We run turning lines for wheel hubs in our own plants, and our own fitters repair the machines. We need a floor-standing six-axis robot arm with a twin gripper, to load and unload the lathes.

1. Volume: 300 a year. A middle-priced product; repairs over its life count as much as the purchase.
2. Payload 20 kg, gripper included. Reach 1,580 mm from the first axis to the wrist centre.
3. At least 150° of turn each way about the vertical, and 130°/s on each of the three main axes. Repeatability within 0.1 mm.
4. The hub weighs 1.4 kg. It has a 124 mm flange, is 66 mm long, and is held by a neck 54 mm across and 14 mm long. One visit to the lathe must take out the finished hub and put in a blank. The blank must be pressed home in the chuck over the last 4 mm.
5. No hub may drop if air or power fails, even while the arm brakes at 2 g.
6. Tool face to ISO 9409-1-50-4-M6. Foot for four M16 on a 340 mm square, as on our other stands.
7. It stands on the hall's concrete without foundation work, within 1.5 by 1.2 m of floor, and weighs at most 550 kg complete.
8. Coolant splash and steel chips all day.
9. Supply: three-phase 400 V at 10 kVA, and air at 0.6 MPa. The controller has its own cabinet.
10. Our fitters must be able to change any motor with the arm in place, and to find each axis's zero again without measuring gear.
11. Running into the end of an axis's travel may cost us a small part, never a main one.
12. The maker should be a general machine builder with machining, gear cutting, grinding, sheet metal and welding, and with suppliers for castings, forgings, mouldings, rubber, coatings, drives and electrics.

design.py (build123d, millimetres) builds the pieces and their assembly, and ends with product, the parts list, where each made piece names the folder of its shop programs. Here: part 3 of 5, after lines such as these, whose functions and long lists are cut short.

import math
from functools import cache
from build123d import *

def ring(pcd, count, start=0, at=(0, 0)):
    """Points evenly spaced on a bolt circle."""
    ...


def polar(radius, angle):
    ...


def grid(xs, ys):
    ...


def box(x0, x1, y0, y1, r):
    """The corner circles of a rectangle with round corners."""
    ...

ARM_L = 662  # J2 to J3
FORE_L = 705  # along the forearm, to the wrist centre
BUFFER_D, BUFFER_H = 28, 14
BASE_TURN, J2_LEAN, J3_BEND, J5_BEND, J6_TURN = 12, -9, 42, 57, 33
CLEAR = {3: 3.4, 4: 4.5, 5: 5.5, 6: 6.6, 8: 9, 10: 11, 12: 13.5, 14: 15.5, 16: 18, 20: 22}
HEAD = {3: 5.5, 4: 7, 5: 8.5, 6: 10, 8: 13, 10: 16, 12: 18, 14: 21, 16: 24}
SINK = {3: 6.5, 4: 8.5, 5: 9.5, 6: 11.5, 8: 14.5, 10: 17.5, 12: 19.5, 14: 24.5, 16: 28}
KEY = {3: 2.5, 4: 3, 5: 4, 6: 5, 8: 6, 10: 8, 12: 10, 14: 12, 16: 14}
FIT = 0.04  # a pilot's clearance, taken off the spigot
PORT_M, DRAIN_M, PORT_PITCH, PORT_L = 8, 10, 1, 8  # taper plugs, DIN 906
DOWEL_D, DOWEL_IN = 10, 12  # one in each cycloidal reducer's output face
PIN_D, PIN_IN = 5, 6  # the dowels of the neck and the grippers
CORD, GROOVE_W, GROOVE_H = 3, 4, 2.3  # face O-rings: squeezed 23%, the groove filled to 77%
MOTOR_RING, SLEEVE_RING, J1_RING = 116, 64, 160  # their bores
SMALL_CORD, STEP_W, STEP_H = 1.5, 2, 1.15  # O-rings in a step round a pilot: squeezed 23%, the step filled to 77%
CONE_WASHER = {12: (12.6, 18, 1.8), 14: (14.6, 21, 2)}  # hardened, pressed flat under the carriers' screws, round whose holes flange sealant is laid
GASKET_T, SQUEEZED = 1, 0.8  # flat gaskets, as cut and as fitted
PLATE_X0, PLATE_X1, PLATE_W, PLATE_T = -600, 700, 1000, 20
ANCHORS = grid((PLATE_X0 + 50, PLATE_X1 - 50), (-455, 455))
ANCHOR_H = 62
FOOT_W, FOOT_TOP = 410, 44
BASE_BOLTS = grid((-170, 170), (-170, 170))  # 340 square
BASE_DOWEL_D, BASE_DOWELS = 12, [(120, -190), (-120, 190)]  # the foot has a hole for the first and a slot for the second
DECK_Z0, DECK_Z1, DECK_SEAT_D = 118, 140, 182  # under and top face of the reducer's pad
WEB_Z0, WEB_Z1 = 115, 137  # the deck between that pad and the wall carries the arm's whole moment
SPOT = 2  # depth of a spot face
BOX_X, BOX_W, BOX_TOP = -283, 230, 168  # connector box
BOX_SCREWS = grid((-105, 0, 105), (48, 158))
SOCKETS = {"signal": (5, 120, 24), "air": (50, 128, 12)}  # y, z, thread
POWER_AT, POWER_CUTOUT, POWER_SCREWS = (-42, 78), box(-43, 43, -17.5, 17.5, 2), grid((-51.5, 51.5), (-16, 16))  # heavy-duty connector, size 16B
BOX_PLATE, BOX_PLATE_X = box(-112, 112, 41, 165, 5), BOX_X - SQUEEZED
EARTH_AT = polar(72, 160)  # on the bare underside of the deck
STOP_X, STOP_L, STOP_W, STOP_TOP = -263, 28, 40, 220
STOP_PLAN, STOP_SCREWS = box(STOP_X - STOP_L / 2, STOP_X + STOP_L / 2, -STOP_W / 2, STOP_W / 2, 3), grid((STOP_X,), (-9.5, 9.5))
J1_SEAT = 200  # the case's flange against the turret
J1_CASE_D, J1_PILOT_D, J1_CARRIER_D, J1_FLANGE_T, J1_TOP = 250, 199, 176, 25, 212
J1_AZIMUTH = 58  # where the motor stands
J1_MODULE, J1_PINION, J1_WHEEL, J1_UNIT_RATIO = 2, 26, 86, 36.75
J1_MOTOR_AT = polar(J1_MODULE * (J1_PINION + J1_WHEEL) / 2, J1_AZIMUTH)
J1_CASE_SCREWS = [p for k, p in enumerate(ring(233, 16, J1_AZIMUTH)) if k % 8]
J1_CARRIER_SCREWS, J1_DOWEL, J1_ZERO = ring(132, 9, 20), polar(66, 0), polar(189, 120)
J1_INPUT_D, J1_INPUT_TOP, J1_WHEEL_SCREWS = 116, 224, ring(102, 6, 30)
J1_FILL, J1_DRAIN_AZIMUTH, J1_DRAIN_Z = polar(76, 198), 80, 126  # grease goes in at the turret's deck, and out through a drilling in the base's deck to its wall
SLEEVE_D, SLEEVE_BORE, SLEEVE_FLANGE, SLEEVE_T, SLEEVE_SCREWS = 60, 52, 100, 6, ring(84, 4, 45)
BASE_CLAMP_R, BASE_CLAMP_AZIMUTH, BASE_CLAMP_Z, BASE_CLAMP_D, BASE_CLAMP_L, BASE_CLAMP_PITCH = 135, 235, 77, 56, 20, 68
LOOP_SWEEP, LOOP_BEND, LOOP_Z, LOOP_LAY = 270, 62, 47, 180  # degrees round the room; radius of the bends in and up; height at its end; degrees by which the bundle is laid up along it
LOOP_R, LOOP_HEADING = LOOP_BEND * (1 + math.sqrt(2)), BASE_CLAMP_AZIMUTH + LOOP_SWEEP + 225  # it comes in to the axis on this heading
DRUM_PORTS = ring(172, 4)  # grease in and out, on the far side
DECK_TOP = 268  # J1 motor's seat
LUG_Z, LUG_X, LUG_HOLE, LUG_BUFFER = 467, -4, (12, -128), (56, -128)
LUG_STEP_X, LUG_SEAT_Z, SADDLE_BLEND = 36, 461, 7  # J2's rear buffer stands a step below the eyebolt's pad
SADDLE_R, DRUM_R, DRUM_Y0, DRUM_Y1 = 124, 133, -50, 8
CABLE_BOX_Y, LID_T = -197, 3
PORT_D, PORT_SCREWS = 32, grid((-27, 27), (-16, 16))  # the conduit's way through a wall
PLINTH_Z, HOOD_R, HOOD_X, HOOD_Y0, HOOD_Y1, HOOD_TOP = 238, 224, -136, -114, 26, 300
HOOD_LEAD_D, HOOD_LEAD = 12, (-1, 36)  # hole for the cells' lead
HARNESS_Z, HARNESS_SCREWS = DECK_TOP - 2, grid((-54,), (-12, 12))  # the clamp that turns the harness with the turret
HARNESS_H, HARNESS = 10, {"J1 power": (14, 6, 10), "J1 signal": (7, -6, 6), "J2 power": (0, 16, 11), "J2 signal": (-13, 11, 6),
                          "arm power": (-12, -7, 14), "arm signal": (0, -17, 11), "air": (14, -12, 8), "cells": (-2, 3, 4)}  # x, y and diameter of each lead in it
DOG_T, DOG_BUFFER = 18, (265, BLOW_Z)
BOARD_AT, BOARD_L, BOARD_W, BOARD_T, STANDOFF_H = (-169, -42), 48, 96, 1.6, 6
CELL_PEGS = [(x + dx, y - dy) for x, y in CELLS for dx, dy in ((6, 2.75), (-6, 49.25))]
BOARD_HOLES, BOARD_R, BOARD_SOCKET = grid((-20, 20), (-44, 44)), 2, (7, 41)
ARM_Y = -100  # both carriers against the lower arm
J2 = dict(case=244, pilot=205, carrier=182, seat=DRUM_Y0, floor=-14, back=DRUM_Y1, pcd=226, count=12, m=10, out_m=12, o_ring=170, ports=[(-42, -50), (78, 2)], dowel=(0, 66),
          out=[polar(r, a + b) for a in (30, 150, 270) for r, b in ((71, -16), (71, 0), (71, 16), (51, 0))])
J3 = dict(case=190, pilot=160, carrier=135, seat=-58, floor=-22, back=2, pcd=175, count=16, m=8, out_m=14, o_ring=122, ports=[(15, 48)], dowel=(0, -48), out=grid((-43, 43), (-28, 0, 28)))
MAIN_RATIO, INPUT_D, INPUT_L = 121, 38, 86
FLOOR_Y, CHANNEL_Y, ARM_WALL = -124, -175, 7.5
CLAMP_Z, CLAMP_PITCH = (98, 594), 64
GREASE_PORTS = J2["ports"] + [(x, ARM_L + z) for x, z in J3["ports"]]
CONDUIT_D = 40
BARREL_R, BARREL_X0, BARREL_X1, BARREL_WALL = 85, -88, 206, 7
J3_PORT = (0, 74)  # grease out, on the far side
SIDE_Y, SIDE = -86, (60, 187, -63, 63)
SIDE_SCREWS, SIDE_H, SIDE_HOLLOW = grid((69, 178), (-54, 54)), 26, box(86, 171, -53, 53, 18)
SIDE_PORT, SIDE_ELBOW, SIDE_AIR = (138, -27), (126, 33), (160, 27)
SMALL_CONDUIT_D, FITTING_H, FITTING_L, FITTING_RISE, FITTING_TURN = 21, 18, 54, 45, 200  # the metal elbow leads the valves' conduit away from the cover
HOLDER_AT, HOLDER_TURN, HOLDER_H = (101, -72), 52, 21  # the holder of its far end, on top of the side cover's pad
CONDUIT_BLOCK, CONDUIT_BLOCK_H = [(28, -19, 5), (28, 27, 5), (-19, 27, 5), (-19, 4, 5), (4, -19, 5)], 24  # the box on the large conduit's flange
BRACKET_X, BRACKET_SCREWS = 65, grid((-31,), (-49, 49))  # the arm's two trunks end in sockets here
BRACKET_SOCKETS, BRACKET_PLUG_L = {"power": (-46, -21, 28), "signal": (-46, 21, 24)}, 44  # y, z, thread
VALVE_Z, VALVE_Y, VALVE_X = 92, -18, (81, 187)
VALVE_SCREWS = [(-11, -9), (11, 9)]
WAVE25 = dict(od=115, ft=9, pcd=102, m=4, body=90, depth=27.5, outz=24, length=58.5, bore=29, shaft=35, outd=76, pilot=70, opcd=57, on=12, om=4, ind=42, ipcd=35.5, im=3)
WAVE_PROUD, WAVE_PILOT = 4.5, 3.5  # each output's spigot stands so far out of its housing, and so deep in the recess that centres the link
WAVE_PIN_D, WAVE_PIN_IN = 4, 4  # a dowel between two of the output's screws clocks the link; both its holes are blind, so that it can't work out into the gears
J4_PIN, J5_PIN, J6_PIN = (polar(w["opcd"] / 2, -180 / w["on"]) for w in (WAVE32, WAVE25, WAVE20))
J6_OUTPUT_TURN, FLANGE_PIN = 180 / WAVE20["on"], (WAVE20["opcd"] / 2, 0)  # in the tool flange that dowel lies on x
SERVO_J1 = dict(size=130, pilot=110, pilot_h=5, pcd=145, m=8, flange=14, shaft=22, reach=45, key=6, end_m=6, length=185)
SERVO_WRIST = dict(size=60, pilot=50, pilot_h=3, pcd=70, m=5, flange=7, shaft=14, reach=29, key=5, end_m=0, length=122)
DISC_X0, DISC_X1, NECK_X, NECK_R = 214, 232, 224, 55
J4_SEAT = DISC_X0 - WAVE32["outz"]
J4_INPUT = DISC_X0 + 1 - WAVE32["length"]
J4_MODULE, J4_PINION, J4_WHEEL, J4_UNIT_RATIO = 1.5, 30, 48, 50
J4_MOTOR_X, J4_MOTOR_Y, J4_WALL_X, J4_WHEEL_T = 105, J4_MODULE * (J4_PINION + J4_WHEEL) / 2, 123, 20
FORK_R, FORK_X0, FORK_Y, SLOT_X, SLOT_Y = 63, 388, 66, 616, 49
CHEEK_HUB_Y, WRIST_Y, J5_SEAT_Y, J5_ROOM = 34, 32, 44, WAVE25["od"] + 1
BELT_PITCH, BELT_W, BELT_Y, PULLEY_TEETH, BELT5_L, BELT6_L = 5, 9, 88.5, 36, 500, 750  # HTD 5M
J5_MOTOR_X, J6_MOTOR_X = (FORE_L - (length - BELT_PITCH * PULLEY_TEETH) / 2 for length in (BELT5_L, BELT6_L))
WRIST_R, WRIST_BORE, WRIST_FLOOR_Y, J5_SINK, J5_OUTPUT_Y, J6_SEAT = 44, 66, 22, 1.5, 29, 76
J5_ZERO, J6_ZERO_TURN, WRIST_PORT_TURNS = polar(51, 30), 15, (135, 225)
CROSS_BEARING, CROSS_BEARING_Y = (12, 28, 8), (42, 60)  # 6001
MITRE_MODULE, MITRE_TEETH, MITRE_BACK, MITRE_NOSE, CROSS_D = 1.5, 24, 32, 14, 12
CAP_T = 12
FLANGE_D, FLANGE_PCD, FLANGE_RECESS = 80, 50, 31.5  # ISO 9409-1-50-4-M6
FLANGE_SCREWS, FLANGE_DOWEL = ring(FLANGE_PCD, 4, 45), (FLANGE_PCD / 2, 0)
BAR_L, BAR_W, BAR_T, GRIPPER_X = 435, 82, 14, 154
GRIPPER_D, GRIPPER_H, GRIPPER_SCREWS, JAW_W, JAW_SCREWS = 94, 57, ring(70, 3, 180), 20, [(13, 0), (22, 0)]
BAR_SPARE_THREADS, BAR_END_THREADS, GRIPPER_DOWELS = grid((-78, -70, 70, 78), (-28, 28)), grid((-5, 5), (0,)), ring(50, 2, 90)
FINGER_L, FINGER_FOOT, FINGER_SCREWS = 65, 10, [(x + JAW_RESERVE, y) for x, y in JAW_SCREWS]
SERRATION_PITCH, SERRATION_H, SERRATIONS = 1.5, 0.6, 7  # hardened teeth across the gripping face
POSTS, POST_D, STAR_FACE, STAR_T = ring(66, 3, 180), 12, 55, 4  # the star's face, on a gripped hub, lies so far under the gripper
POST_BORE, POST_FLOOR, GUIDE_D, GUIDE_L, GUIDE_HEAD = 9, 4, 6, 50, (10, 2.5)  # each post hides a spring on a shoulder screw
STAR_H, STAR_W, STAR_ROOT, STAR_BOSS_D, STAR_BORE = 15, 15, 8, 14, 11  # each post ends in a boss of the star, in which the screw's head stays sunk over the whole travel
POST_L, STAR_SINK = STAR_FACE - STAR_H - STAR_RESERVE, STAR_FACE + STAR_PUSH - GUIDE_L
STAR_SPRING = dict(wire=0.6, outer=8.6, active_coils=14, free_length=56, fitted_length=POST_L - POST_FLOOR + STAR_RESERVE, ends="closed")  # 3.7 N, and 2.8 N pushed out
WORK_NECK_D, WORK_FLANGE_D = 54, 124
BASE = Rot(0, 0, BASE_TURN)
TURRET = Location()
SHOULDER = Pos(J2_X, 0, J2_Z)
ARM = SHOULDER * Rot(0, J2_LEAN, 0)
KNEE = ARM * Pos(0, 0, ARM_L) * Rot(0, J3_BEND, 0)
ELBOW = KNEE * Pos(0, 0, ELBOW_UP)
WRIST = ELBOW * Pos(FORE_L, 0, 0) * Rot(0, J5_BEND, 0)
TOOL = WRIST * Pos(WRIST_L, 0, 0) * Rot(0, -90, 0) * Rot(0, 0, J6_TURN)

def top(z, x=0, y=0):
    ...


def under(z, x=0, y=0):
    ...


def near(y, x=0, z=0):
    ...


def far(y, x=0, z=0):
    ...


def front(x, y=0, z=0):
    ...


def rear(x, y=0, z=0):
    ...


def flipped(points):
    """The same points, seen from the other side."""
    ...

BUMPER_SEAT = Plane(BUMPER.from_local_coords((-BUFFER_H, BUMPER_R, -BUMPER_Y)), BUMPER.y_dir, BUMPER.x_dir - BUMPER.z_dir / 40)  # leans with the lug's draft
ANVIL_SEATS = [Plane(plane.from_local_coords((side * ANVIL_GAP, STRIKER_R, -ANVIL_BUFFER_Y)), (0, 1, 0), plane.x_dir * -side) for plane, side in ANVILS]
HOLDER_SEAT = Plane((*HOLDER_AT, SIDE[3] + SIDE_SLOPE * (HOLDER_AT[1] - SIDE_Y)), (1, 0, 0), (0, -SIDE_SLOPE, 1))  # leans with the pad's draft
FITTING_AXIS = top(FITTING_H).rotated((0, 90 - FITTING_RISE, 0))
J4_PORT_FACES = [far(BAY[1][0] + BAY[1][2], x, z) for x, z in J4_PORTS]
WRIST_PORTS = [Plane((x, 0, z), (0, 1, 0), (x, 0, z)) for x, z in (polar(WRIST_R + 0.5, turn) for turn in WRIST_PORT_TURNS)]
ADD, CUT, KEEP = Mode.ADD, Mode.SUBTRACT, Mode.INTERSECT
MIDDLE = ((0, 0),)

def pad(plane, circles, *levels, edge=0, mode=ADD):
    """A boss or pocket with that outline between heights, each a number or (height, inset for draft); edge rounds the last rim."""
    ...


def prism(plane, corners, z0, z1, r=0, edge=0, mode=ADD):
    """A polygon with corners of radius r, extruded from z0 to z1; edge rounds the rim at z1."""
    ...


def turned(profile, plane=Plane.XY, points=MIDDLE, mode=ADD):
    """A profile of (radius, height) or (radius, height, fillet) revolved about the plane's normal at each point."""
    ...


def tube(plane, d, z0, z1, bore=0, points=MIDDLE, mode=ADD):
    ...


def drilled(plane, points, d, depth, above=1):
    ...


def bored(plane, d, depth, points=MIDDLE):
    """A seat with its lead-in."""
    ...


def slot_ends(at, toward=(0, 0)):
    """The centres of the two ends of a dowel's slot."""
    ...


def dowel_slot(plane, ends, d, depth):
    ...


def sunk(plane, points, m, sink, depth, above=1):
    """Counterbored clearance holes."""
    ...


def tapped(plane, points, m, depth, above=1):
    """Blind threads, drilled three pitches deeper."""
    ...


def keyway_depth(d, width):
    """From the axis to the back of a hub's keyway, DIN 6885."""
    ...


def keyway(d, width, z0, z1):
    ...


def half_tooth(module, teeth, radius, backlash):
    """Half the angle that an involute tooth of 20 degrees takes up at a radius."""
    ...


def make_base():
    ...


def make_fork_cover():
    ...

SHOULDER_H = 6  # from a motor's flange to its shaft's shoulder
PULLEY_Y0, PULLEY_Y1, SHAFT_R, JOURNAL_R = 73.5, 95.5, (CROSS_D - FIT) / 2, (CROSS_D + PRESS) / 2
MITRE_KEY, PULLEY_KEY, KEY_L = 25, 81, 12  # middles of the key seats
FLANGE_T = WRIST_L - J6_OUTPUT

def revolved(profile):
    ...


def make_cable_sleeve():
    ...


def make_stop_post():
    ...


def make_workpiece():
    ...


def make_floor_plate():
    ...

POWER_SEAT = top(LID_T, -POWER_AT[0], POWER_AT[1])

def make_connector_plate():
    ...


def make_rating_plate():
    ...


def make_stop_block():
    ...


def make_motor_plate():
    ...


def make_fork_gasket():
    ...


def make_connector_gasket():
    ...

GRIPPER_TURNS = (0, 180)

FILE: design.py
BAR_SCREWS = [(side * (x - GRIPPER_X), y) for side in (1, -1) for x, y in GRIPPER_SCREWS]


BAR_DOWELS, BAR_ENDS = [(side * (x - GRIPPER_X), y) for side in (1, -1) for x, y in GRIPPER_DOWELS], [rear(-BAR_L / 2, 0, -BAR_T / 2), front(BAR_L / 2, 0, -BAR_T / 2)]
BAR_SLOTS = [slot_ends(second, first) for first, second in zip(BAR_DOWELS[::2], BAR_DOWELS[1::2])]  # a hole and a slot for each gripper


def make_tool_bar():
    with BuildPart() as bar:
        pad(top(0), box(-BAR_L / 2, BAR_L / 2, -BAR_W / 2, BAR_W / 2, 3), -BAR_T, 0)
        bored(top(0), FLANGE_RECESS, 4)
        drilled(top(0), [FLANGE_DOWEL], 6, BAR_T + 1)
        sunk(under(-BAR_T), FLANGE_SCREWS, 6, 6.5, BAR_T + 1)
        drilled(top(0), BAR_SCREWS, CLEAR[8], BAR_T + 1)
        tapped(top(0), BAR_SPARE_THREADS, 4, 7)
        drilled(under(-BAR_T), BAR_DOWELS[::2], PIN_D, PIN_IN)
        for ends in BAR_SLOTS:
            dowel_slot(under(-BAR_T), ends, PIN_D, PIN_IN)
        for end in BAR_ENDS:
            tapped(end, BAR_END_THREADS, 4, 8)
    return bar.part


FINGER_BACK, FINGER_NECK, FINGER_TIP, FINGER_ROOT = 47, 32, 12, 3
FINGER_GROOVES = [(k + 1) * SERRATION_PITCH for k in range(SERRATIONS)]  # from the tip


def finger_body(stock=0):
    grip = WORK_NECK_D / 2 - stock
    with BuildPart() as finger:
        prism(near(0), [(8, stock), (8, -FINGER_FOOT), (FINGER_NECK, -FINGER_FOOT), (FINGER_NECK, FINGER_TIP - FINGER_L), (grip, FINGER_TIP - FINGER_L), (grip, -FINGER_L), (FINGER_BACK - 5, -FINGER_L),
                        (FINGER_BACK, 20 - FINGER_L), (FINGER_BACK, stock)], -JAW_W / 2, JAW_W / 2)
        fillet([e for e in finger.edges().filter_by(Axis.Y) if abs(e.center().X - FINGER_NECK) < 0.01], FINGER_ROOT)
    return finger.part

def make_finger():
    with BuildPart() as finger:
        add(finger_body())
        drilled(top(0), FINGER_SCREWS, CLEAR[4], FINGER_FOOT + 1)
        for z in FINGER_GROOVES:
            prism(near(0, WORK_NECK_D / 2, z - FINGER_L), [(SERRATION_H, 0), (-SERRATION_H, 2 * SERRATION_H), (-SERRATION_H, -2 * SERRATION_H)], -JAW_W, JAW_W, mode=CUT)
    return finger.part


def star_body(height):
    with BuildPart() as star:
        for x, y in POSTS:
            pad(top(0), [(0, 0, STAR_W / 2), (x, y, STAR_W / 2)], 0, height)
        fillet([e for e in star.edges().filter_by(Axis.Z) if math.hypot(e.center().X, e.center().Y) < STAR_W], STAR_ROOT)
    return star.part


def make_stop_star():
    with BuildPart() as star:
        add(star_body(STAR_T))
        tube(top(0), STAR_BOSS_D, STAR_T, STAR_H, points=POSTS)
        drilled(top(STAR_H), POSTS, CLEAR[GUIDE_D], STAR_H + 1)
        drilled(top(STAR_SINK), POSTS, STAR_BORE, STAR_SINK + 1, above=0)
    return star.part


def make_battery_board():
    with BuildPart() as board:
        pad(top(0), box(-BOARD_L / 2, BOARD_L / 2, -BOARD_W / 2, BOARD_W / 2, BOARD_R), 0, BOARD_T)
        drilled(top(BOARD_T), BOARD_HOLES, 3.2, 3)
        drilled(top(BOARD_T), CELL_PEGS, 2.65, 3)
    return board.part


# ================================================================ Bought parts: outer shapes and mounting faces, without the teeth, balls and windings inside
def hexagon(plane, flats, z0, z1, mode=ADD):
    prism(plane, ring(flats / math.cos(math.pi / 6), 6), z0, z1, mode=mode)


@cache
def make_cap_screw(m, length):
    with BuildPart() as screw:
        turned([(0, -length), (m / 2 - 0.6, -length), (m / 2, 0.6 - length), (m / 2, 0), (HEAD[m] / 2, 0), (HEAD[m] / 2, 0.9 * m), (HEAD[m] / 2 - 0.1 * m, m), (0, m)])
        hexagon(top(0), KEY[m], 0.45 * m, m + 1, CUT)
    return screw.part


def make_shoulder_screw():
    """The shoulder on z = 0, its M5 thread below."""
    r, end = GUIDE_HEAD[0] / 2, GUIDE_L + GUIDE_HEAD[1]
    with BuildPart() as screw:
        turned([(0, -9.5), (2.5, -9.5), (2.5, 0), (GUIDE_D / 2, 0), (GUIDE_D / 2, GUIDE_L), (r, GUIDE_L), (r, end), (0, end)])
        hexagon(top(end), 3, -2, 1, CUT)
    return screw.part


def make_ring(bore, d, h):
    return revolved([(bore / 2, 0), (d / 2, 0), (d / 2, h), (bore / 2, h)])


def make_dowel(d, length):
    return revolved([(0, 0), (d / 2 - 0.6, 0), (d / 2, 0.6), (d / 2, length - 0.6), (d / 2 - 0.6, length), (0, length)])


def make_nut(m, flats, h):
    with BuildPart() as nut:
        hexagon(top(0), flats, 0, h)
        drilled(top(h), MIDDLE, m, h + 1)
    return nut.part


def make_o_ring(bore, cord):
    with BuildPart() as seal:
        Torus((bore + cord) / 2, cord / 2)
    return seal.part


def make_face_ring(bore):
    """An O-ring, at its height in a face groove."""
    with BuildPart() as seal:
        with Locations((0, 0, -GROOVE_H / 2)):
            Torus((bore + CORD) / 2, CORD / 2)
    return seal.part


def make_step_ring(bore):
    """A small O-ring, at its height in a step."""
    with BuildPart() as seal:
        with Locations((0, 0, -STEP_H / 2)):
            Torus((bore + SMALL_CORD) / 2, SMALL_CORD / 2)
    return seal.part


def make_lip_seal(bore, d, h):
    return revolved([(bore / 2, 1), (bore / 2 + 1.5, 0), (d / 2, 0), (d / 2, h), (d / 2 - 1.5, h), (d / 2 - 1.5, 1.5), (bore / 2 + 2, 1.5), (bore / 2 + 2, h - 2), (bore / 2, h - 2)])


def make_inner_race(bore, d, h):
    """With its row of balls as a collar, which runs in the outer ring's groove and so locates that ring"""
    land = bore / 2 + 0.16 * (d - bore)
    return revolved([(bore / 2, 0), (land, 0), *race(land, 0.25 * h, 0.75 * h, 0.2 * (d - bore)), (land, h), (bore / 2, h)])


def make_outer_race(bore, d, h):
    inner = bore / 2 + 0.16 * (d - bore) + 0.1
    return revolved([(inner, 0.3), (d / 2 - 0.16 * (d - bore), 0.3), (d / 2 - 0.16 * (d - bore), 0), (d / 2, 0), (d / 2, h), (d / 2 - 0.16 * (d - bore), h), (d / 2 - 0.16 * (d - bore), h - 0.3), (inner, h - 0.3),
                     *race(inner, 0.75 * h + 0.05, 0.25 * h - 0.05, 0.2 * (d - bore))])


def make_key():
    with BuildPart() as key:
        pad(top(0), [(2 - KEY_L / 2, 0, 2), (KEY_L / 2 - 2, 0, 2)], 0, 4)
    return key.part


def make_servo_case(s):
    """The flange on z = 0, the sockets for power with brake and for the encoder toward +x."""
    half, cap = s["size"] / 2, 0.22 * s["length"]
    with BuildPart() as case:
        pad(top(0), box(-half, half, -half, half, 0.14 * s["size"]), -s["flange"], 0)
        prism(top(0), [(x * half, y * half) for x, y in ((1, -0.5), (1, 0.5), (0.5, 1), (-0.5, 1), (-1, 0.5), (-1, -0.5), (-0.5, -1), (0.5, -1))], -s["flange"], cap - s["length"], r=3)
        pad(top(0), [(0, 0, 0.72 * half)], cap - s["length"], -s["length"], edge=3)
        tube(top(0), s["pilot"] - FIT, 0, s["pilot_h"])
        for z, d in ((cap - s["length"] + 0.2 * half + 4, 0.4 * half), (cap / 2 - s["length"], 0.3 * half)):
            tube(front(0, 0, z), d, 0, 1.25 * half)
        drilled(top(0), ring(s["pcd"], 4, 45), CLEAR[s["m"]], s["flange"] + 1)
        drilled(top(0), ring(s["pcd"], 4, 45), HEAD[s["m"]] + 1.5, s["length"], above=-s["flange"])
        drilled(top(s["pilot_h"]), MIDDLE, s["shaft"] + 3.2, 30)
    return case.part


def make_servo_shaft(s):
    r, key = s["shaft"] / 2, s["key"]
    with BuildPart() as shaft:
        turned([(0, s["pilot_h"] - 29.8), (r + 1.5, s["pilot_h"] - 29.8), (r + 1.5, SHOULDER_H), (r, SHOULDER_H), (r, s["reach"] - 0.5), (r - 0.5, s["reach"]), (0, s["reach"])])
        pad(front(0), [(0, SHOULDER_H + 3 + key / 2, key / 2), (0, s["reach"] - 2 - key / 2, key / 2)], r - 2, keyway_depth(s["shaft"], key) - 0.3)
        if s["end_m"]:
            drilled(top(s["reach"]), MIDDLE, s["end_m"], 16)
    return shaft.part


def race(r, z0, z1, deep=5):
    """A row of balls or rollers, as a collar on the inner part that runs in a groove of the outer."""
    return [(r, z0), (r + deep, z0), (r + deep, z1), (r, z1)]


def make_j1_case():
    r, p, z = J1_CASE_D / 2, (J1_PILOT_D - FIT) / 2, J1_SEAT - J1_FLANGE_T
    with BuildPart() as case:
        turned([(J1_CARRIER_D / 2 + 0.3, 150), (p, 150), (p, z), (r, z), (r, J1_SEAT), (p, J1_SEAT), (p, J1_SEAT + 4), (p - 2.4, J1_SEAT + 4), (p - 2.4, J1_SEAT + 8), (p, J1_SEAT + 8), (p, J1_TOP - 1), (p - 1, J1_TOP), (J1_CARRIER_D / 2 + 0.3, J1_TOP),
                *race(J1_CARRIER_D / 2 + 0.3, 195.1, 164.9)])
        drilled(top(J1_SEAT), J1_CASE_SCREWS, CLEAR[10], J1_FLANGE_T + 1)
    return case.part


def make_j1_carrier():
    with BuildPart() as carrier:
        turned([(33, DECK_Z1), (J1_CARRIER_D / 2 - 1, DECK_Z1), ((J1_CARRIER_D - FIT) / 2, DECK_Z1 + 1), *race((J1_CARRIER_D - FIT) / 2, 165, 195), ((J1_CARRIER_D - FIT) / 2, J1_TOP), (42.6, J1_TOP), (42.6, 179.8), (33, 179.8)])
        drilled(under(DECK_Z1), flipped(J1_CARRIER_SCREWS), 12, 22)
        drilled(under(DECK_Z1), flipped([J1_DOWEL]), DOWEL_D, DOWEL_IN + 2)
    return carrier.part


def make_j1_centre_gear():
    with BuildPart() as gear:
        turned([(33, 180), (42.5, 180), (42.5, J1_TOP + 2), (J1_INPUT_D / 2, J1_TOP + 2), (J1_INPUT_D / 2, J1_INPUT_TOP), (33, J1_INPUT_TOP)])
        drilled(top(J1_INPUT_TOP), J1_WHEEL_SCREWS, 5, 11)
    return gear.part


def make_cycloidal_case(u):
    """About the y axis, as it sits between drum and lower arm."""
    r, p, seat, bore = u["case"] / 2, (u["pilot"] - FIT) / 2, u["seat"], u["carrier"] / 2 + 0.3
    with BuildPart() as case:
        turned([(bore, -90), (r - 3, -90), (r, -87), (r, seat - 15), (r - 1, seat - 14), (r, seat - 13), (r, seat), (p, seat), (p, seat + 5), (p - 2.4, seat + 5), (p - 2.4, seat + 9), (p, seat + 9),
                (p, u["floor"] - 7), (p - 1, u["floor"] - 6), (bore, u["floor"] - 6), *race(bore, -44.9, -80.1)], far(0))
        drilled(far(seat), ring(u["pcd"], u["count"], 180 / u["count"]), u["m"], 24)
    return case.part


def make_cycloidal_carrier(u):
    r = (u["carrier"] - FIT) / 2
    with BuildPart() as carrier:
        turned([(INPUT_D / 2 + 0.1, ARM_Y), (r - 1, ARM_Y), (r, ARM_Y + 1), *race(r, -80, -45), (r, u["floor"] - 3), (INPUT_D / 2 + 0.1, u["floor"] - 3)], far(0))
        drilled(near(ARM_Y), u["out"], u["out_m"], 24)
        drilled(near(ARM_Y), [u["dowel"]], DOWEL_D, DOWEL_IN + 2)
    return carrier.part


def make_input_gear():
    """Slips over the motor's shaft, and is drawn onto its shoulder by one long screw."""
    with BuildPart() as gear:
        turned([(11, 0), (INPUT_D / 2, 0), (INPUT_D / 2, 52), (14, 56), (14, INPUT_L), (6, INPUT_L), (6, INPUT_L - 8), (CLEAR[6] / 2, INPUT_L - 8), (CLEAR[6] / 2, 41), (11, 41)])
        keyway(22, 6, -1, 41)
    return gear.part


def make_wave_housing(w):
    """The flange's seat on z = 0, the output face above, the input below."""
    r, neck, out, core, floor = w["body"] / 2 - FIT / 2, w.get("neck", w["body"] - FIT) / 2, w["outd"] / 2 + 0.45, w["shaft"] / 2 + 0.45, w["outz"] - 17
    nose = w["outz"] - WAVE_PROUD
    with BuildPart() as case:
        turned([(core, -w["depth"]), (r - 0.8, -w["depth"]), (r, 0.8 - w["depth"]), (r, 0), ((w["od"] - FIT) / 2, 0), ((w["od"] - FIT) / 2, w["ft"]), (neck, w["ft"]), (neck, nose - 0.8),
                (neck - 0.8, nose), (out, nose), *race(out, floor + 10.1, floor + 1.9, 3), (out, floor), (core, floor)])
        drilled(top(w["ft"]), ring(w["pcd"], 12), SINK[w["m"]], 0, above=w["outz"])
        drilled(top(w["ft"]), ring(w["pcd"], 12), w["m"] + 0.5, w["ft"] + 1)
    return case.part


def make_wave_output(w, pin):
    r, core, floor, spigot, nose = w["outd"] / 2, w["shaft"] / 2 + 0.45, w["outz"] - 17, (w["pilot"] - FIT) / 2, w["outz"] - WAVE_PROUD
    with BuildPart() as disc:
        turned([(core, floor + 0.3), (r, floor + 0.3), *race(r, floor + 2, floor + 10, 3), (r, nose), (spigot, nose), (spigot, w["outz"] - 0.3), (spigot - 0.3, w["outz"]), (core, w["outz"])])
        drilled(top(w["outz"]), [pin], WAVE_PIN_D, WAVE_PIN_IN + 1)
        drilled(top(w["outz"]), ring(w["opcd"], w["on"]), w["om"], 2 * w["om"])
    return disc.part


def make_wave_input(w):
    low, step = w["outz"] + 1 - w["length"], -w["depth"] - 0.4
    with BuildPart() as shaft:
        turned([(w["bore"] / 2, low), (w["ind"] / 2, low), (w["ind"] / 2, step), (w["shaft"] / 2, step), (w["shaft"] / 2, w["outz"] + 1), (w["bore"] / 2, w["outz"] + 1)])
        drilled(under(low), ring(w["ipcd"], 6), w["im"], 1.5 * w["im"])
    return shaft.part


PULLEY_R = BELT_PITCH * PULLEY_TEETH / (2 * math.pi)
BELT_LAND, BELT_BACK, BELT_TOOTH = 0.57, 1.17, [(0.58, 1.94), (1.07, 1.6), (1.44, 0.97), (1.8, 0)]


def pulley_rim(flanged):
    """Teeth, at their height above the fork's middle; a groove lies 5 degrees off x. Only the motors' pulleys have flanges, so that a belt slides onto the others."""
    tip, groove, half = PULLEY_R - BELT_LAND - 0.02, [(-2.0, 0), (-1.6, 1.05), (-0.8, 2.15), (0.8, 2.15), (1.6, 1.05), (2.0, 0)], 5.5 if flanged else 7
    prism(top(0), [polar(tip - deep, (k + 0.5) * 360 / PULLEY_TEETH + math.degrees(u / PULLEY_R)) for k in range(PULLEY_TEETH) for u, deep in groove], BELT_Y - half, BELT_Y + half)
    if flanged:
        for z in (BELT_Y - 7, BELT_Y + half):
            tube(top(0), 62, z, z + 1.5)


def make_pulley(bore, key):
    with BuildPart() as pulley:
        pulley_rim(flanged=bore != CROSS_D)
        tube(top(0), 30, PULLEY_Y0, BELT_Y)
        drilled(top(PULLEY_Y1), MIDDLE, bore, 30)
        keyway(bore, key, PULLEY_Y0 - 1, PULLEY_Y1 + 1)
        if bore == CROSS_D:
            drilled(top(PULLEY_Y1), MIDDLE, 19, 5)  # for the end screw's washer
        else:
            drilled(far(15, 0, PULLEY_Y0 + 4), MIDDLE, 4, 10)  # for the set screw
    return pulley.part


J5_INPUT = J5_OUTPUT_Y - 1 + WAVE25["length"]


def make_flange_pulley():
    with BuildPart() as pulley:
        pulley_rim(flanged=False)
        drilled(top(PULLEY_Y1), MIDDLE, 24, 30)
        drilled(top(J5_INPUT), MIDDLE, WAVE25["ind"] + FIT, 10, above=0)
        sunk(top(PULLEY_Y1), ring(WAVE25["ipcd"], 6), 3, 5, 10)
    return pulley.part


def make_belt(length):
    """Round two equal pulleys, one at the origin and one toward +x."""
    run, wrap = (length - 2 * math.pi * PULLEY_R) / 2, math.pi * PULLEY_R

    def spot(s, h):
        half, s = divmod(s, run + wrap)
        x, y = (s, PULLEY_R + h) if s < run else (run + (PULLEY_R + h) * math.sin((s - run) / PULLEY_R), (PULLEY_R + h) * math.cos((s - run) / PULLEY_R))
        return (run - x, -y) if half else (x, y)

    tooth = [(-u, deep) for u, deep in BELT_TOOTH[::-1]] + BELT_TOOTH
    with BuildPart() as belt:
        pad(top(0), [(0, 0, PULLEY_R + BELT_BACK), (run, 0, PULLEY_R + BELT_BACK)], -BELT_W / 2, BELT_W / 2)
        prism(top(0), [spot((k + 0.5) * BELT_PITCH + u, -BELT_LAND - deep) for k in range(length // BELT_PITCH) for u, deep in tooth], -BELT_W, BELT_W, mode=CUT)
    return belt.part


def make_mitre_gear():
    """The cones' apex at the origin, the hub toward +z, a tooth on +x."""
    r, m, root2 = MITRE_MODULE * MITRE_TEETH / 2, MITRE_MODULE, math.sqrt(2)
    cone = r * root2
    flank = [(r * math.tan(math.pi / 4 + math.atan(h / cone)), root2 * half_tooth(m, MITRE_TEETH * root2, cone + h, 0.2)) for h in (-1.25 * m, -0.5 * m, 0, 0.5 * m, m)]
    star = [polar(radius, k * 360 / MITRE_TEETH + way * half) for k in range(MITRE_TEETH) for way in (-1, 1) for radius, half in flank[::-way]]
    with BuildPart() as gear:
        loft([Face(Wire.make_polygon([(x * f, y * f, r * f) for x, y in star])) for f in (0.6, 1.2)], ruled=True)
        turned([(0, MITRE_NOSE), (11.6, MITRE_NOSE), (14.6, 11), (21, 15), (15, 21), (0, 21)], mode=KEEP)
        tube(top(0), 27, 20, MITRE_BACK)
        drilled(top(MITRE_BACK), MIDDLE, CROSS_D, 30)
        keyway(CROSS_D, 4, 5, MITRE_BACK + 1)
    return gear.part


def make_buffer():
    """Polyurethane on a steel plate with an M6 stud."""
    return revolved([(0, -8), (3, -8), (3, 0), (BUFFER_D / 2, 0), (BUFFER_D / 2, BUFFER_H - 4), (BUFFER_D / 2 - 2, BUFFER_H), (5, BUFFER_H), (5, BUFFER_H - 3), (0, BUFFER_H - 3)])


def make_grease_plug():
    with BuildPart() as plug:
        turned([(0, -8), (4, -8), (4, 0), (6.5, 0), (6.5, 7), (6, 7.5), (0, 7.5)])
        hexagon(top(0), 5, 3, 8, CUT)
    return plug.part


def make_port_plug(m=PORT_M):
    with BuildPart() as plug:
        turned([(0, -PORT_L), (m / 2 - 0.6, -PORT_L), (m / 2, 0.6 - PORT_L), (m / 2, 0), (0, 0)])
        hexagon(top(0), m / 2, -4, 1, CUT)
    return plug.part


def make_power_socket():
    """The bulkhead housing with its insert, the hood, its gland, and a locking lever at each end."""
    with BuildPart() as socket:
        pad(top(0), box(-56.5, 56.5, -21.5, 21.5, 4), 0, 4)
        pad(top(0), box(-41, 41, -16.5, 16.5, 2), -14, 0)
        pad(top(0), box(-47, 47, -21.5, 21.5, 5), (4, 0), (50, 0), (90, 3), edge=4)
        prism(near(0), [(-53, 18), (53, 18), (55, 42), (-55, 42)], -10, 10, r=2)
        hexagon(top(0), 36, 90, 96)
        tube(top(0), 34, 96, 116)
        sunk(top(4), POWER_SCREWS, 4, 0, 5, above=10)
    return socket.part


def make_socket(thread, flats, length, bore=0):
    """A bulkhead socket with its mating plug and gland, or a union for air; thread toward -z."""
    with BuildPart() as socket:
        turned([(0, -14), (thread / 2, -14), (thread / 2, 0), (flats / 2, 0), (flats / 2, 0.5 * length), (0.42 * flats, 0.52 * length), (0.42 * flats, length), (0, length)])
        hexagon(top(0), flats, 0, 5)
        hexagon(top(0), 0.9 * flats, 0.66 * length, 0.9 * length)
        if bore:
            drilled(top(length), MIDDLE, bore, length + 15)
    return socket.part


def make_push_in(thread, d, length, bore):
    with BuildPart() as fitting:
        turned([(bore / 4, -5), (thread / 2, -5), (thread / 2, 0), (d / 2, 0), (d / 2, length - 4), (d / 2 - 1.5, length - 4), (d / 2 - 1.5, length - 2), (d / 2, length - 2), (d / 2, length), (bore / 2, length), (bore / 2, 3), (bore / 4, 3)])
        hexagon(top(0), d, 0, 4)
        drilled(top(4), MIDDLE, bore / 2, 5)
    return fitting.part


def make_air_outlet():
    """Through the side cover: the 8 mm tube inside, the 6 mm tube outside."""
    with BuildPart() as union:
        hexagon(top(0), 15, 0, 4)
        turned([(0, -7), (6, -7), (6, 0), (6.5, 0), (6.5, 18), (0, 18)])
        turned([(0, -8), (4, -8), (4, 3), (2, 3), (2, 6), (3, 6), (3, 19), (0, 19)], mode=CUT)
    return union.part


DIVIDER_L, DIVIDER_WAYS = 40, [(-7, 0), (7, 0)]


def make_divider():
    """Four push-in ports on one chamber."""
    with BuildPart() as fitting:
        end = [(4.5, 5), (6.5, 8), (6.5, DIVIDER_L / 2 - 4), (5, DIVIDER_L / 2 - 4), (5, DIVIDER_L / 2 - 2), (6.8, DIVIDER_L / 2 - 2), (6.8, DIVIDER_L / 2), (0, DIVIDER_L / 2)]  # waist, body and release collar
        turned([*flipped(end[::-1]), *end], front(0), DIVIDER_WAYS)
        tube(near(0), 8, -7, 7)
        tube(front(0), 6, -DIVIDER_L, DIVIDER_L, points=DIVIDER_WAYS, mode=CUT)
        tube(near(0), 5, -7, 7, mode=CUT)
    return fitting.part


def make_tube_plug():
    return revolved([(0, 0), (3, 0), (3, -8), (5, -8), (5, 4), (3, 6), (0, 6)])


def conduit_flange(height, mouth, way, boxed=False):
    """A flange with an angled socket for the 40 mm conduit."""
    with BuildPart() as flange:
        pad(top(0), box(-33, 33, -22, 22, 5), 0, 4)
        if boxed:
            pad(top(0), CONDUIT_BLOCK, (0, 0), (CONDUIT_BLOCK_H, 1), edge=3)
        tube(Plane((0, 0, height), z_dir=way), CONDUIT_D + 3, 0, mouth)
        with Locations((0, 0, height)):
            Sphere(CONDUIT_D / 2 + 1.4)
        tube(top(0), CONDUIT_D, 1, height)
        prism(top(0), [(-60, -60), (60, -60), (60, 60), (-60, 60)], -40, 0, mode=CUT)
        tube(top(0), PORT_D, -1, height, mode=CUT)
        tube(Plane((0, 0, height), z_dir=way), PORT_D + 2, 0, mouth + 1, mode=CUT)
        with Locations((0, 0, height)):
            Sphere(PORT_D / 2 + 1.5, mode=CUT)
        sunk(top(4), PORT_SCREWS, 4, 0, 5, above=60)
    return flange.part


TURRET_MOUTH, ELBOW_MOUTH = (4, 22, (0.75, 0, 0.66)), (22, 26, (-0.62, -0.7, 0.35))


def make_turret_conduit_flange():
    return conduit_flange(*TURRET_MOUTH)


def make_elbow_conduit_flange():
    return conduit_flange(*ELBOW_MOUTH, boxed=True)


def make_conduit_elbow():
    """M20 thread below, the small conduit's nut toward +x and up."""
    with BuildPart() as elbow:
        tube(top(0), 20, -7, 0)
        hexagon(top(0), 24, 0, 4)
        tube(top(0), 22, 4, FITTING_H)
        with Locations((0, 0, FITTING_H)):
            Sphere(12)
        tube(FITTING_AXIS, 23, 0, FITTING_L)
        hexagon(FITTING_AXIS, 27, FITTING_L - 22, FITTING_L - 5)
        tube(top(0), 14, -8, FITTING_H + 3, mode=CUT)
        tube(FITTING_AXIS, 15, -3, FITTING_L + 1, mode=CUT)
        tube(FITTING_AXIS, SMALL_CONDUIT_D, FITTING_L - 17, FITTING_L + 1, mode=CUT)
    return elbow.part


def make_saddle_clamp():
    r = CONDUIT_D / 2 + 0.5
    with BuildPart() as clamp:
        pad(near(0), [(0, -10, r + 1.5), (0, r, r + 1.5)], -9, 9)
        pad(top(0), box(-39, 39, -9, 9, 3), 0, 1.5)
        pad(near(0), [(0, -20, r), (0, r, r)], -10, 10, mode=CUT)
        prism(top(0), [(-50, -20), (50, -20), (50, 20), (-50, 20)], -50, 0, mode=CUT)
        drilled(top(1.5), grid((-CLAMP_PITCH / 2, CLAMP_PITCH / 2), (0,)), CLEAR[5], 2)
    return clamp.part


VALVE_H, VALVE_PORTS = 18, [top(18, -17), far(13.5, -2, 9), far(13.5, -17, 9)]


def make_valve():
    """Three ports, lying on its side; the coil toward +x, a silencer toward -x."""
    with BuildPart() as valve:
        pad(top(0), box(-25, 22, -13.5, 13.5, 2), 0, VALVE_H, edge=1)
        pad(top(0), box(20, 48, -11, 11, 3), 1.5, VALVE_H + 3, edge=2)
        turned([(0, 24), (5, 24), (5, 31), (3, 42), (0, 42)], rear(0, -5, 9))
        drilled(top(VALVE_H), VALVE_SCREWS, CLEAR[3], VALVE_H + 1)
        for port in VALVE_PORTS:
            drilled(port, MIDDLE, 5, 6)
    return valve.part


def make_grommet(hole, *leads):
    """Pushed into its hole up to the lip; each lead (x, diameter) has a way of its own."""
    with BuildPart() as grommet:
        turned([(0, -8), (hole / 2 - 1, -8), (hole / 2 + 0.2, -7), (hole / 2 + 0.2, 0), (hole / 2 + 2, 0), (hole / 2 + 2, 1.5), (hole / 2, 3), (0, 3)])
        for x, d in leads:
            drilled(top(3), [(x, 0)], d, 12)
    return grommet.part


def make_harness_clamp():
    with BuildPart() as clamp:
        pad(top(0), [(0, 0, 34), *((x, y, 8) for x, y in HARNESS_SCREWS[::-1])], 0, 4)
        turned([(0, 4), (34, 4), (34, HARNESS_H - 1), (33, HARNESS_H), (0, HARNESS_H)])
        drilled(under(0), MIDDLE, SLEEVE_D + 2, 3)
        for x, y, d in HARNESS.values():
            drilled(top(HARNESS_H), [(x, y)], d, HARNESS_H)
        drilled(top(4), HARNESS_SCREWS, CLEAR[5], 5)
    return clamp.part


def in_bundle(lead, lay=0):
    """A lead's place in the slack loop's bundle, to the left of and above its middle, where the bundle is laid round by so many degrees."""
    x, y, _ = HARNESS[lead]
    return polar(math.hypot(x, y), math.degrees(math.atan2(y, x)) - BASE_TURN - LOOP_HEADING - 90 + lay)


def make_base_clamp():
    """The leads run along x; the foot is on top."""
    foot, half, r = WEB_Z0 - BASE_CLAMP_Z, BASE_CLAMP_L / 2, BASE_CLAMP_D / 2
    with BuildPart() as clamp:
        pad(front(0), [(0, 0, r), (r - 4, foot - 3, 2), (4 - r, foot - 3, 2)], -half, half)
        pad(top(foot), box(-half, half, -BASE_CLAMP_PITCH / 2 - 6, BASE_CLAMP_PITCH / 2 + 6, 3), -4, 0)
        for lead, (_, _, d) in HARNESS.items():
            drilled(front(half), [in_bundle(lead, LOOP_LAY)], d, BASE_CLAMP_L + 1)
        drilled(top(foot), grid((0,), (-BASE_CLAMP_PITCH / 2, BASE_CLAMP_PITCH / 2)), CLEAR[5], 5)
    return clamp.part


def make_conduit_holder():
    """The small conduit snaps in along x, over the screw; a rib in its corrugation keeps it from sliding."""
    r = SMALL_CONDUIT_D / 2
    with BuildPart() as holder:
        pad(front(0), [(0, HOLDER_H, r + 3), (1 - r, 1, 1), (r - 1, 1, 1)], -8, 8)
        tube(front(0, 0, HOLDER_H), SMALL_CONDUIT_D, -9, 9, mode=CUT)
        prism(front(0, 0, HOLDER_H), [(-7, 0), (7, 0), (r + 1, 2 * r), (-r - 1, 2 * r)], -9, 9, mode=CUT)
        sunk(top(4), MIDDLE, 5, 0, 5, above=HOLDER_H)
    return holder.part


def make_tie_mount():
    with BuildPart() as mount:
        pad(top(0), box(-11, 11, -7.5, 7.5, 2), 0, 9, edge=1)
        sunk(top(9), MIDDLE, 4, 6, 10)
        for x in (-7.5, 7.5):
            pad(near(0), box(x - 2, x + 2, 4, 6, 0.5), -9, 9, mode=CUT)
    return mount.part


def make_ring_terminal():
    with BuildPart() as terminal:
        pad(top(0), [(0, 0, 5), (12, 0, 2.5)], 0, 1)
        tube(front(0, 0, 3), 5.6, 7, 16, bore=4)
        drilled(top(1), MIDDLE, 5.3, 2)
    return terminal.part


def make_standoff():
    with BuildPart() as standoff:
        hexagon(top(0), 5.5, 0, STANDOFF_H)
        tube(top(0), 3, -6, 0)
        drilled(top(STANDOFF_H), MIDDLE, 3, 5)
    return standoff.part


JAW_TURNS = (0, 120, 240)
JAW_SECTION = [(-10, -1), (10, -1), (10, 4), (13, 4), (13, 10), (-13, 10), (-13, 4), (-10, 4)]
GRIPPER_PORTS = [front(GRIPPER_D / 2 - 1, 0, z) for z in (-14, -32)]  # toward the bar's middle


def make_gripper_body():
    """The mounting face on z = 0; piston and wedge are inside."""
    with BuildPart() as body:
        turned([(0, 0), (GRIPPER_D / 2, 0), (GRIPPER_D / 2, 1 - GRIPPER_H), (GRIPPER_D / 2 - 1, -GRIPPER_H), (0, -GRIPPER_H)])
        for turn in JAW_TURNS:
            prism(Plane(Rot(0, 0, turn) * Location(front(0, 0, -GRIPPER_H))), [(y + math.copysign(0.05, y), z + {4: -0.05, 10: 0.05}.get(z, 0)) for y, z in JAW_SECTION], 7.9, 60, mode=CUT)
        tube(top(0), 6, -GRIPPER_H - 1, 1, points=ring(GRIPPER_D - 2, 3, 35) + ring(GRIPPER_D - 2, 3, -45), mode=CUT)  # grooves for the jaw sensors
        drilled(top(0), GRIPPER_SCREWS, 8, 16)
        drilled(top(0), GRIPPER_DOWELS, PIN_D, PIN_IN + 1)
        drilled(under(-GRIPPER_H), POSTS, 5, 10)
        for port in GRIPPER_PORTS:
            turned([(0, 3), (7, 3), (7, 0), (2.5, 0), (2.5, -7), (0, -7)], port, mode=CUT)
    return body.part


def make_gripper_jaw():
    with BuildPart() as jaw:
        prism(front(0), JAW_SECTION, 8, 47)
        drilled(under(-1), JAW_SCREWS, 4, 8)
    return jaw.part


# ================================================================ Assembly
# All screws are class 12.9, and go in with medium thread-locker, for which no join is listed
SCREWS = {  # ISO 4762: thread, length
    "Base bolt": (16, 40), "Connector plate screw": (5, 12), "Power socket screw": (4, 8), "Stop block screw": (10, 65), "Sleeve screw": (5, 16), "Base clamp screw": (5, 12), "Earth screw": (5, 10), "J1 carrier screw": (12, 40), "J1 case screw": (10, 40), "J1 wheel screw": (5, 25),
    "J1 motor screw": (8, 25), "J1 pinion screw": (6, 16), "Lid screw": (5, 12), "Turret flange screw": (4, 8), "Hood screw": (4, 12), "Harness screw": (5, 12), "Board screw": (3, 6), "Dog screw": (10, 30),
    "J2 case screw": (10, 65), "J2 motor screw": (8, 25), "J2 input screw": (6, 50), "J2 carrier screw": (12, 45), "Clamp screw": (5, 10),
    "J3 case screw": (8, 70), "J3 motor screw": (8, 25), "J3 input screw": (6, 50), "J3 carrier screw": (14, 45),
    "J4 unit screw": (5, 20), "J4 wheel screw": (4, 16), "J4 motor screw": (6, 20), "J4 pinion screw": (5, 12), "J4 output screw": (5, 10), "Neck screw": (6, 16),
    "Rear cover screw": (5, 16), "Side cover screw": (5, 12), "Elbow flange screw": (4, 10), "Boss screw": (4, 8), "Tie mount screw": (4, 10), "Holder screw": (5, 12), "Bracket screw": (5, 12), "Valve screw": (3, 22),
    "Wrist motor screw": (5, 12), "Motor plate screw": (4, 12), "Fork cover screw": (4, 12), "J5 unit screw": (4, 16), "J5 output screw": (4, 12), "J5 pulley screw": (3, 8),
    "Bearing cap screw": (4, 20), "Trunnion screw": (4, 14), "Shaft end screw": (4, 8), "Stub screw": (3, 8), "J6 unit screw": (3, 16), "Tool flange screw": (4, 16),
    "Bar screw": (6, 16), "Gripper screw": (8, 25), "Finger screw": (4, 16)}
COUNT = {}


def on(frame, plane, points=MIDDLE):
    return [frame * Location(plane) * Pos(x, y) for x, y in points]


def screws(name, *patterns):
    places = [place for pattern in patterns for place in pattern]
    COUNT[name] = len(places)
    return [place * make_cap_screw(*SCREWS[name]) for place in places]


def point(frame, x=0, y=0, z=0):
    return [round(v, 3) for v in (frame * Pos(x, y, z)).position]


def way(frame, x=0, y=0, z=0):
    return [round(v, 6) for v in ((frame * Pos(x, y, z)).position - frame.position).normalized()]


def spun(angle):
    return Rot(0, 0, angle)


def motor_screws(frame, s):
    return on(frame, under(-s["flange"]), ring(s["pcd"], 4, 45))


def drum_screws(frame, u):
    return on(frame, far(u["back"] - u["m"] - 2), ring(u["pcd"], u["count"], 180 / u["count"]))


J1_MOTOR = Location(under(DECK_TOP, *J1_MOTOR_AT)) * spun(-J1_AZIMUTH)
J1_ROTOR = J1_MOTOR * spun(180 / J1_PINION)
J1_GEAR = spun(J1_AZIMUTH)
J2_MOTOR, J3_MOTOR = SHOULDER * Location(near(J2["back"])) * spun(90), KNEE * Location(near(J3["back"])) * spun(180)
J4_UNIT = ELBOW * Location(front(J4_SEAT))

J4_MOTOR = ELBOW * Location(front(J4_MOTOR_X, J4_MOTOR_Y)) * spun(180)
J4_ROTOR = J4_MOTOR * spun(180 / J4_PINION)
J4_GEAR = ELBOW * Location(rear(J4_INPUT + 2))
J4_FLANGE = ELBOW * Location(front(DISC_X0))
SIDE_COVER, REAR_COVER = ELBOW * Location(near(SIDE_Y - SQUEEZED)), ELBOW * Location(rear(BARREL_X0 - SQUEEZED))
FITTING = SIDE_COVER * Pos(*SIDE_ELBOW, SIDE_H) * spun(FITTING_TURN)
VALVES = [ELBOW * Pos(VALVE_X[0], VALVE_Y, VALVE_Z), ELBOW * Pos(VALVE_X[1], VALVE_Y, VALVE_Z) * spun(180)]
DIVIDER = ELBOW * Pos(120, -110, 207)
TUBE_PLUG = DIVIDER * Location(Plane((56, 16, 4), z_dir=(0.92, 0.37, 0.12)))
J5_SIDE, J6_SIDE = ELBOW * Location(far(0, J5_MOTOR_X)), ELBOW * Location(near(0, J6_MOTOR_X))
WRIST_MOTORS = [side * Pos(0, 0, FORK_Y) * spun(turn) for side, turn in ((J5_SIDE, 180), (J6_SIDE, 0))]  # their sockets face each other
FAR_CHEEK, NEAR_CHEEK = ELBOW * Location(far(0, FORE_L)), ELBOW * Location(near(0, FORE_L))
J5_UNIT = NEAR_CHEEK * Pos(0, 0, -J5_OUTPUT_Y - WAVE25["outz"])
WRIST_NEAR = WRIST * Location(near(0))
CROSS = NEAR_CHEEK
J6_UNIT = WRIST * Location(front(J6_SEAT))
J6_SHAFT = WRIST * Location(front(0)) * spun(180 / MITRE_TEETH - J5_BEND)
FLANGE = TOOL * Location(under(FLANGE_T))
GRIPPERS = [TOOL * spun(turn) * Pos(-GRIPPER_X, 0, -BAR_T) for turn in GRIPPER_TURNS]
JAWS = [gripper * Pos(0, 0, -GRIPPER_H) * spun(turn) for gripper in GRIPPERS for turn in JAW_TURNS]
STAR_Z = -GRIPPER_H - STAR_FACE
GUIDES = [place for gripper in GRIPPERS for place in on(gripper, under(-GRIPPER_H), POSTS)]
COVERS = [ELBOW * Location(side) for side in (near(-FORK_Y), far(FORK_Y))]
CLAMPS = [ARM * Location(near(FLOOR_Y - 1.5, 0, z)) for z in CLAMP_Z]
GREASE_PLUGS = on(ARM, near(FLOOR_Y - 1.5), GREASE_PORTS) + on(SHOULDER, far(DRUM_Y1 - 2), DRUM_PORTS) + on(TURRET, top(HARNESS_Z), [J1_FILL]) + on(KNEE, far(0), [J3_PORT])
PORT_PLUGS = [frame * Location(face) for frame, faces in ((ELBOW, J4_PORT_FACES), (WRIST, WRIST_PORTS), (NEAR_CHEEK, [top(J5_SEAT_Y + CAP_T, *J5_ZERO)])) for face in faces]
BUFFERS = [Location(face) for face in (near(-DOG_T / 2, *DOG_BUFFER), far(DOG_T / 2, *DOG_BUFFER), top(LUG_SEAT_Z, *LUG_BUFFER))] + [ARM * Location(BUMPER_SEAT)] + [ELBOW * Location(seat) for seat in ANVIL_SEATS]
BRACKET_FACE = lambda name, x=0: ELBOW * Location(rear(BRACKET_X - LID_T + x, *BRACKET_SOCKETS[name][:2]))
BASE_CLAMP = BASE * Pos(*polar(BASE_CLAMP_R, BASE_CLAMP_AZIMUTH), BASE_CLAMP_Z) * spun(BASE_CLAMP_AZIMUTH + 90)
HOLDER = ELBOW * Location(HOLDER_SEAT) * spun(HOLDER_TURN)
EARTH = BASE * Location(under(DECK_Z0, *EARTH_AT)) * spun(180)
HOOD_WALL = front(HOOD_X - 1.8, HOOD_LEAD[0], PLINTH_Z + HOOD_LEAD[1])
BAY_LEADS = ((5, 8), (-6, 6))
BOX_FACE = BASE * Location(Plane((BOX_X, 0, 0), (0, -1, 0), (-1, 0, 0)))
SOCKET_FACE = lambda name, x=0: BASE * Location(rear(BOX_PLATE_X - LID_T + x, *SOCKETS[name][:2]))
POWER_FACE = BOX_FACE * Pos(0, 0, SQUEEZED) * Location(POWER_SEAT)
CARRIER_DOWELS = on(BASE, top(DECK_Z1 - DOWEL_IN + 2), [J1_DOWEL]) + [place for z, u in ((0, J2), (ARM_L, J3)) for place in on(ARM, far(ARM_Y - DOWEL_IN + 2, 0, z), flipped([u["dowel"]]))]
OUTPUT_DOWELS = [frame * Pos(*at, -WAVE_PIN_IN) for frame, at in ((J4_FLANGE, J4_PIN), (WRIST * Location(near(J5_OUTPUT_Y)), J5_PIN), (FLANGE, FLANGE_PIN))]
KEY_AT = lambda z: Location(Plane((CROSS_D / 2 - 2.5, 0, z), (0, 0, 1), (1, 0, 0)))

if __name__ == "__main__":
    anchor, anchor_washer, anchor_nut = make_ring(0, 20, ANCHOR_H), make_ring(21, 37, 3), make_nut(20, 30, 18)
    base_dowel, buffer, grease_plug, standoff, key = make_dowel(BASE_DOWEL_D, 36), make_buffer(), make_grease_plug(), make_standoff(), make_key()
    big_shaft, input_gear, small_case, small_shaft = make_servo_shaft(SERVO_J1), make_input_gear(), make_servo_case(SERVO_WRIST), make_servo_shaft(SERVO_WRIST)
    motor_plate, motor_pulley, set_screw, mitre_gear = make_motor_plate(), make_pulley(14, 5), revolved([(0, -6), (1.2, -6), (2, -5.2), (2, 0), (0, 0)]), make_mitre_gear()
    fork_cover, fork_gasket, saddle_clamp, valve, push_in = make_fork_cover(), make_fork_gasket(), make_saddle_clamp(), make_valve(), make_push_in(5, 11, 17, 6)
    cross_inner, cross_outer, end_washer = make_inner_race(*CROSS_BEARING), make_outer_race(*CROSS_BEARING), make_ring(4.3, 16, 1.5)
    gripper_body, jaw, finger, post, star, star_screw, workpiece = make_gripper_body(), make_gripper_jaw(), make_finger(), make_stop_post(), make_stop_star(), make_shoulder_screw(), make_workpiece()
    star_spring, pin = make_ring(STAR_SPRING["outer"] - 2 * STAR_SPRING["wire"], STAR_SPRING["outer"], STAR_SPRING["fitted_length"]), make_dowel(PIN_D, 2 * PIN_IN)
    washer_12, washer_14, motor_ring = make_ring(*CONE_WASHER[12]), make_ring(*CONE_WASHER[14]), make_face_ring(MOTOR_RING)
    carrier_dowel, output_dowel, port_plug = make_dowel(DOWEL_D, 2 * DOWEL_IN), make_dowel(WAVE_PIN_D, 2 * WAVE_PIN_IN), make_port_plug()
    assembly = Compound(children=[
        BASE * make_floor_plate(),  # Floor plate-1
        *[place * anchor for place in on(BASE, top(0), ANCHORS)],  # Anchor stud
        *[place * anchor_washer for place in on(BASE, top(PLATE_T), ANCHORS)],  # Anchor washer
        *[place * anchor_nut for place in on(BASE, top(PLATE_T + 3), ANCHORS)],  # Anchor nut
        BASE * make_base(),  # Base-1
        *screws("Base bolt", on(BASE, top(FOOT_TOP - SPOT), BASE_BOLTS)),  # Base bolt
        *[place * base_dowel for place in on(BASE, top(4), BASE_DOWELS)],  # Base dowel
        BOX_FACE * make_connector_gasket(),  # Connector gasket-1
        BOX_FACE * Pos(0, 0, SQUEEZED) * make_connector_plate(),  # Connector plate-1
        *screws("Connector plate screw", on(BASE, rear(BOX_PLATE_X - LID_T), flipped(BOX_SCREWS))),  # Connector plate screw
        POWER_FACE * make_power_socket(),  # Power socket-1
        *screws("Power socket screw", on(POWER_FACE, top(4), POWER_SCREWS)),  # Power socket screw
        SOCKET_FACE("signal") * make_socket(24, 30, 62),  # Signal socket-1
        SOCKET_FACE("signal", LID_T + 5) * make_nut(24, 30, 5),  # Signal socket nut-1
        SOCKET_FACE("air") * make_socket(12, 16, 20, bore=8),  # Air inlet-1
        SOCKET_FACE("air", LID_T + 4) * make_nut(12, 17, 4),  # Air inlet nut-1
        BASE * Pos(0, 0, BOX_TOP) * make_rating_plate(),  # Rating plate-1
        BASE * make_stop_block(),  # Stop block-1
        *screws("Stop block screw", on(BASE, top(STOP_TOP - 10), STOP_SCREWS)),  # Stop block screw
        BASE * Pos(0, 0, DECK_Z0) * make_cable_sleeve(),  # Cable sleeve-1
        *screws("Sleeve screw", on(BASE, under(DECK_Z0 - SLEEVE_T), SLEEVE_SCREWS)),  # Sleeve screw
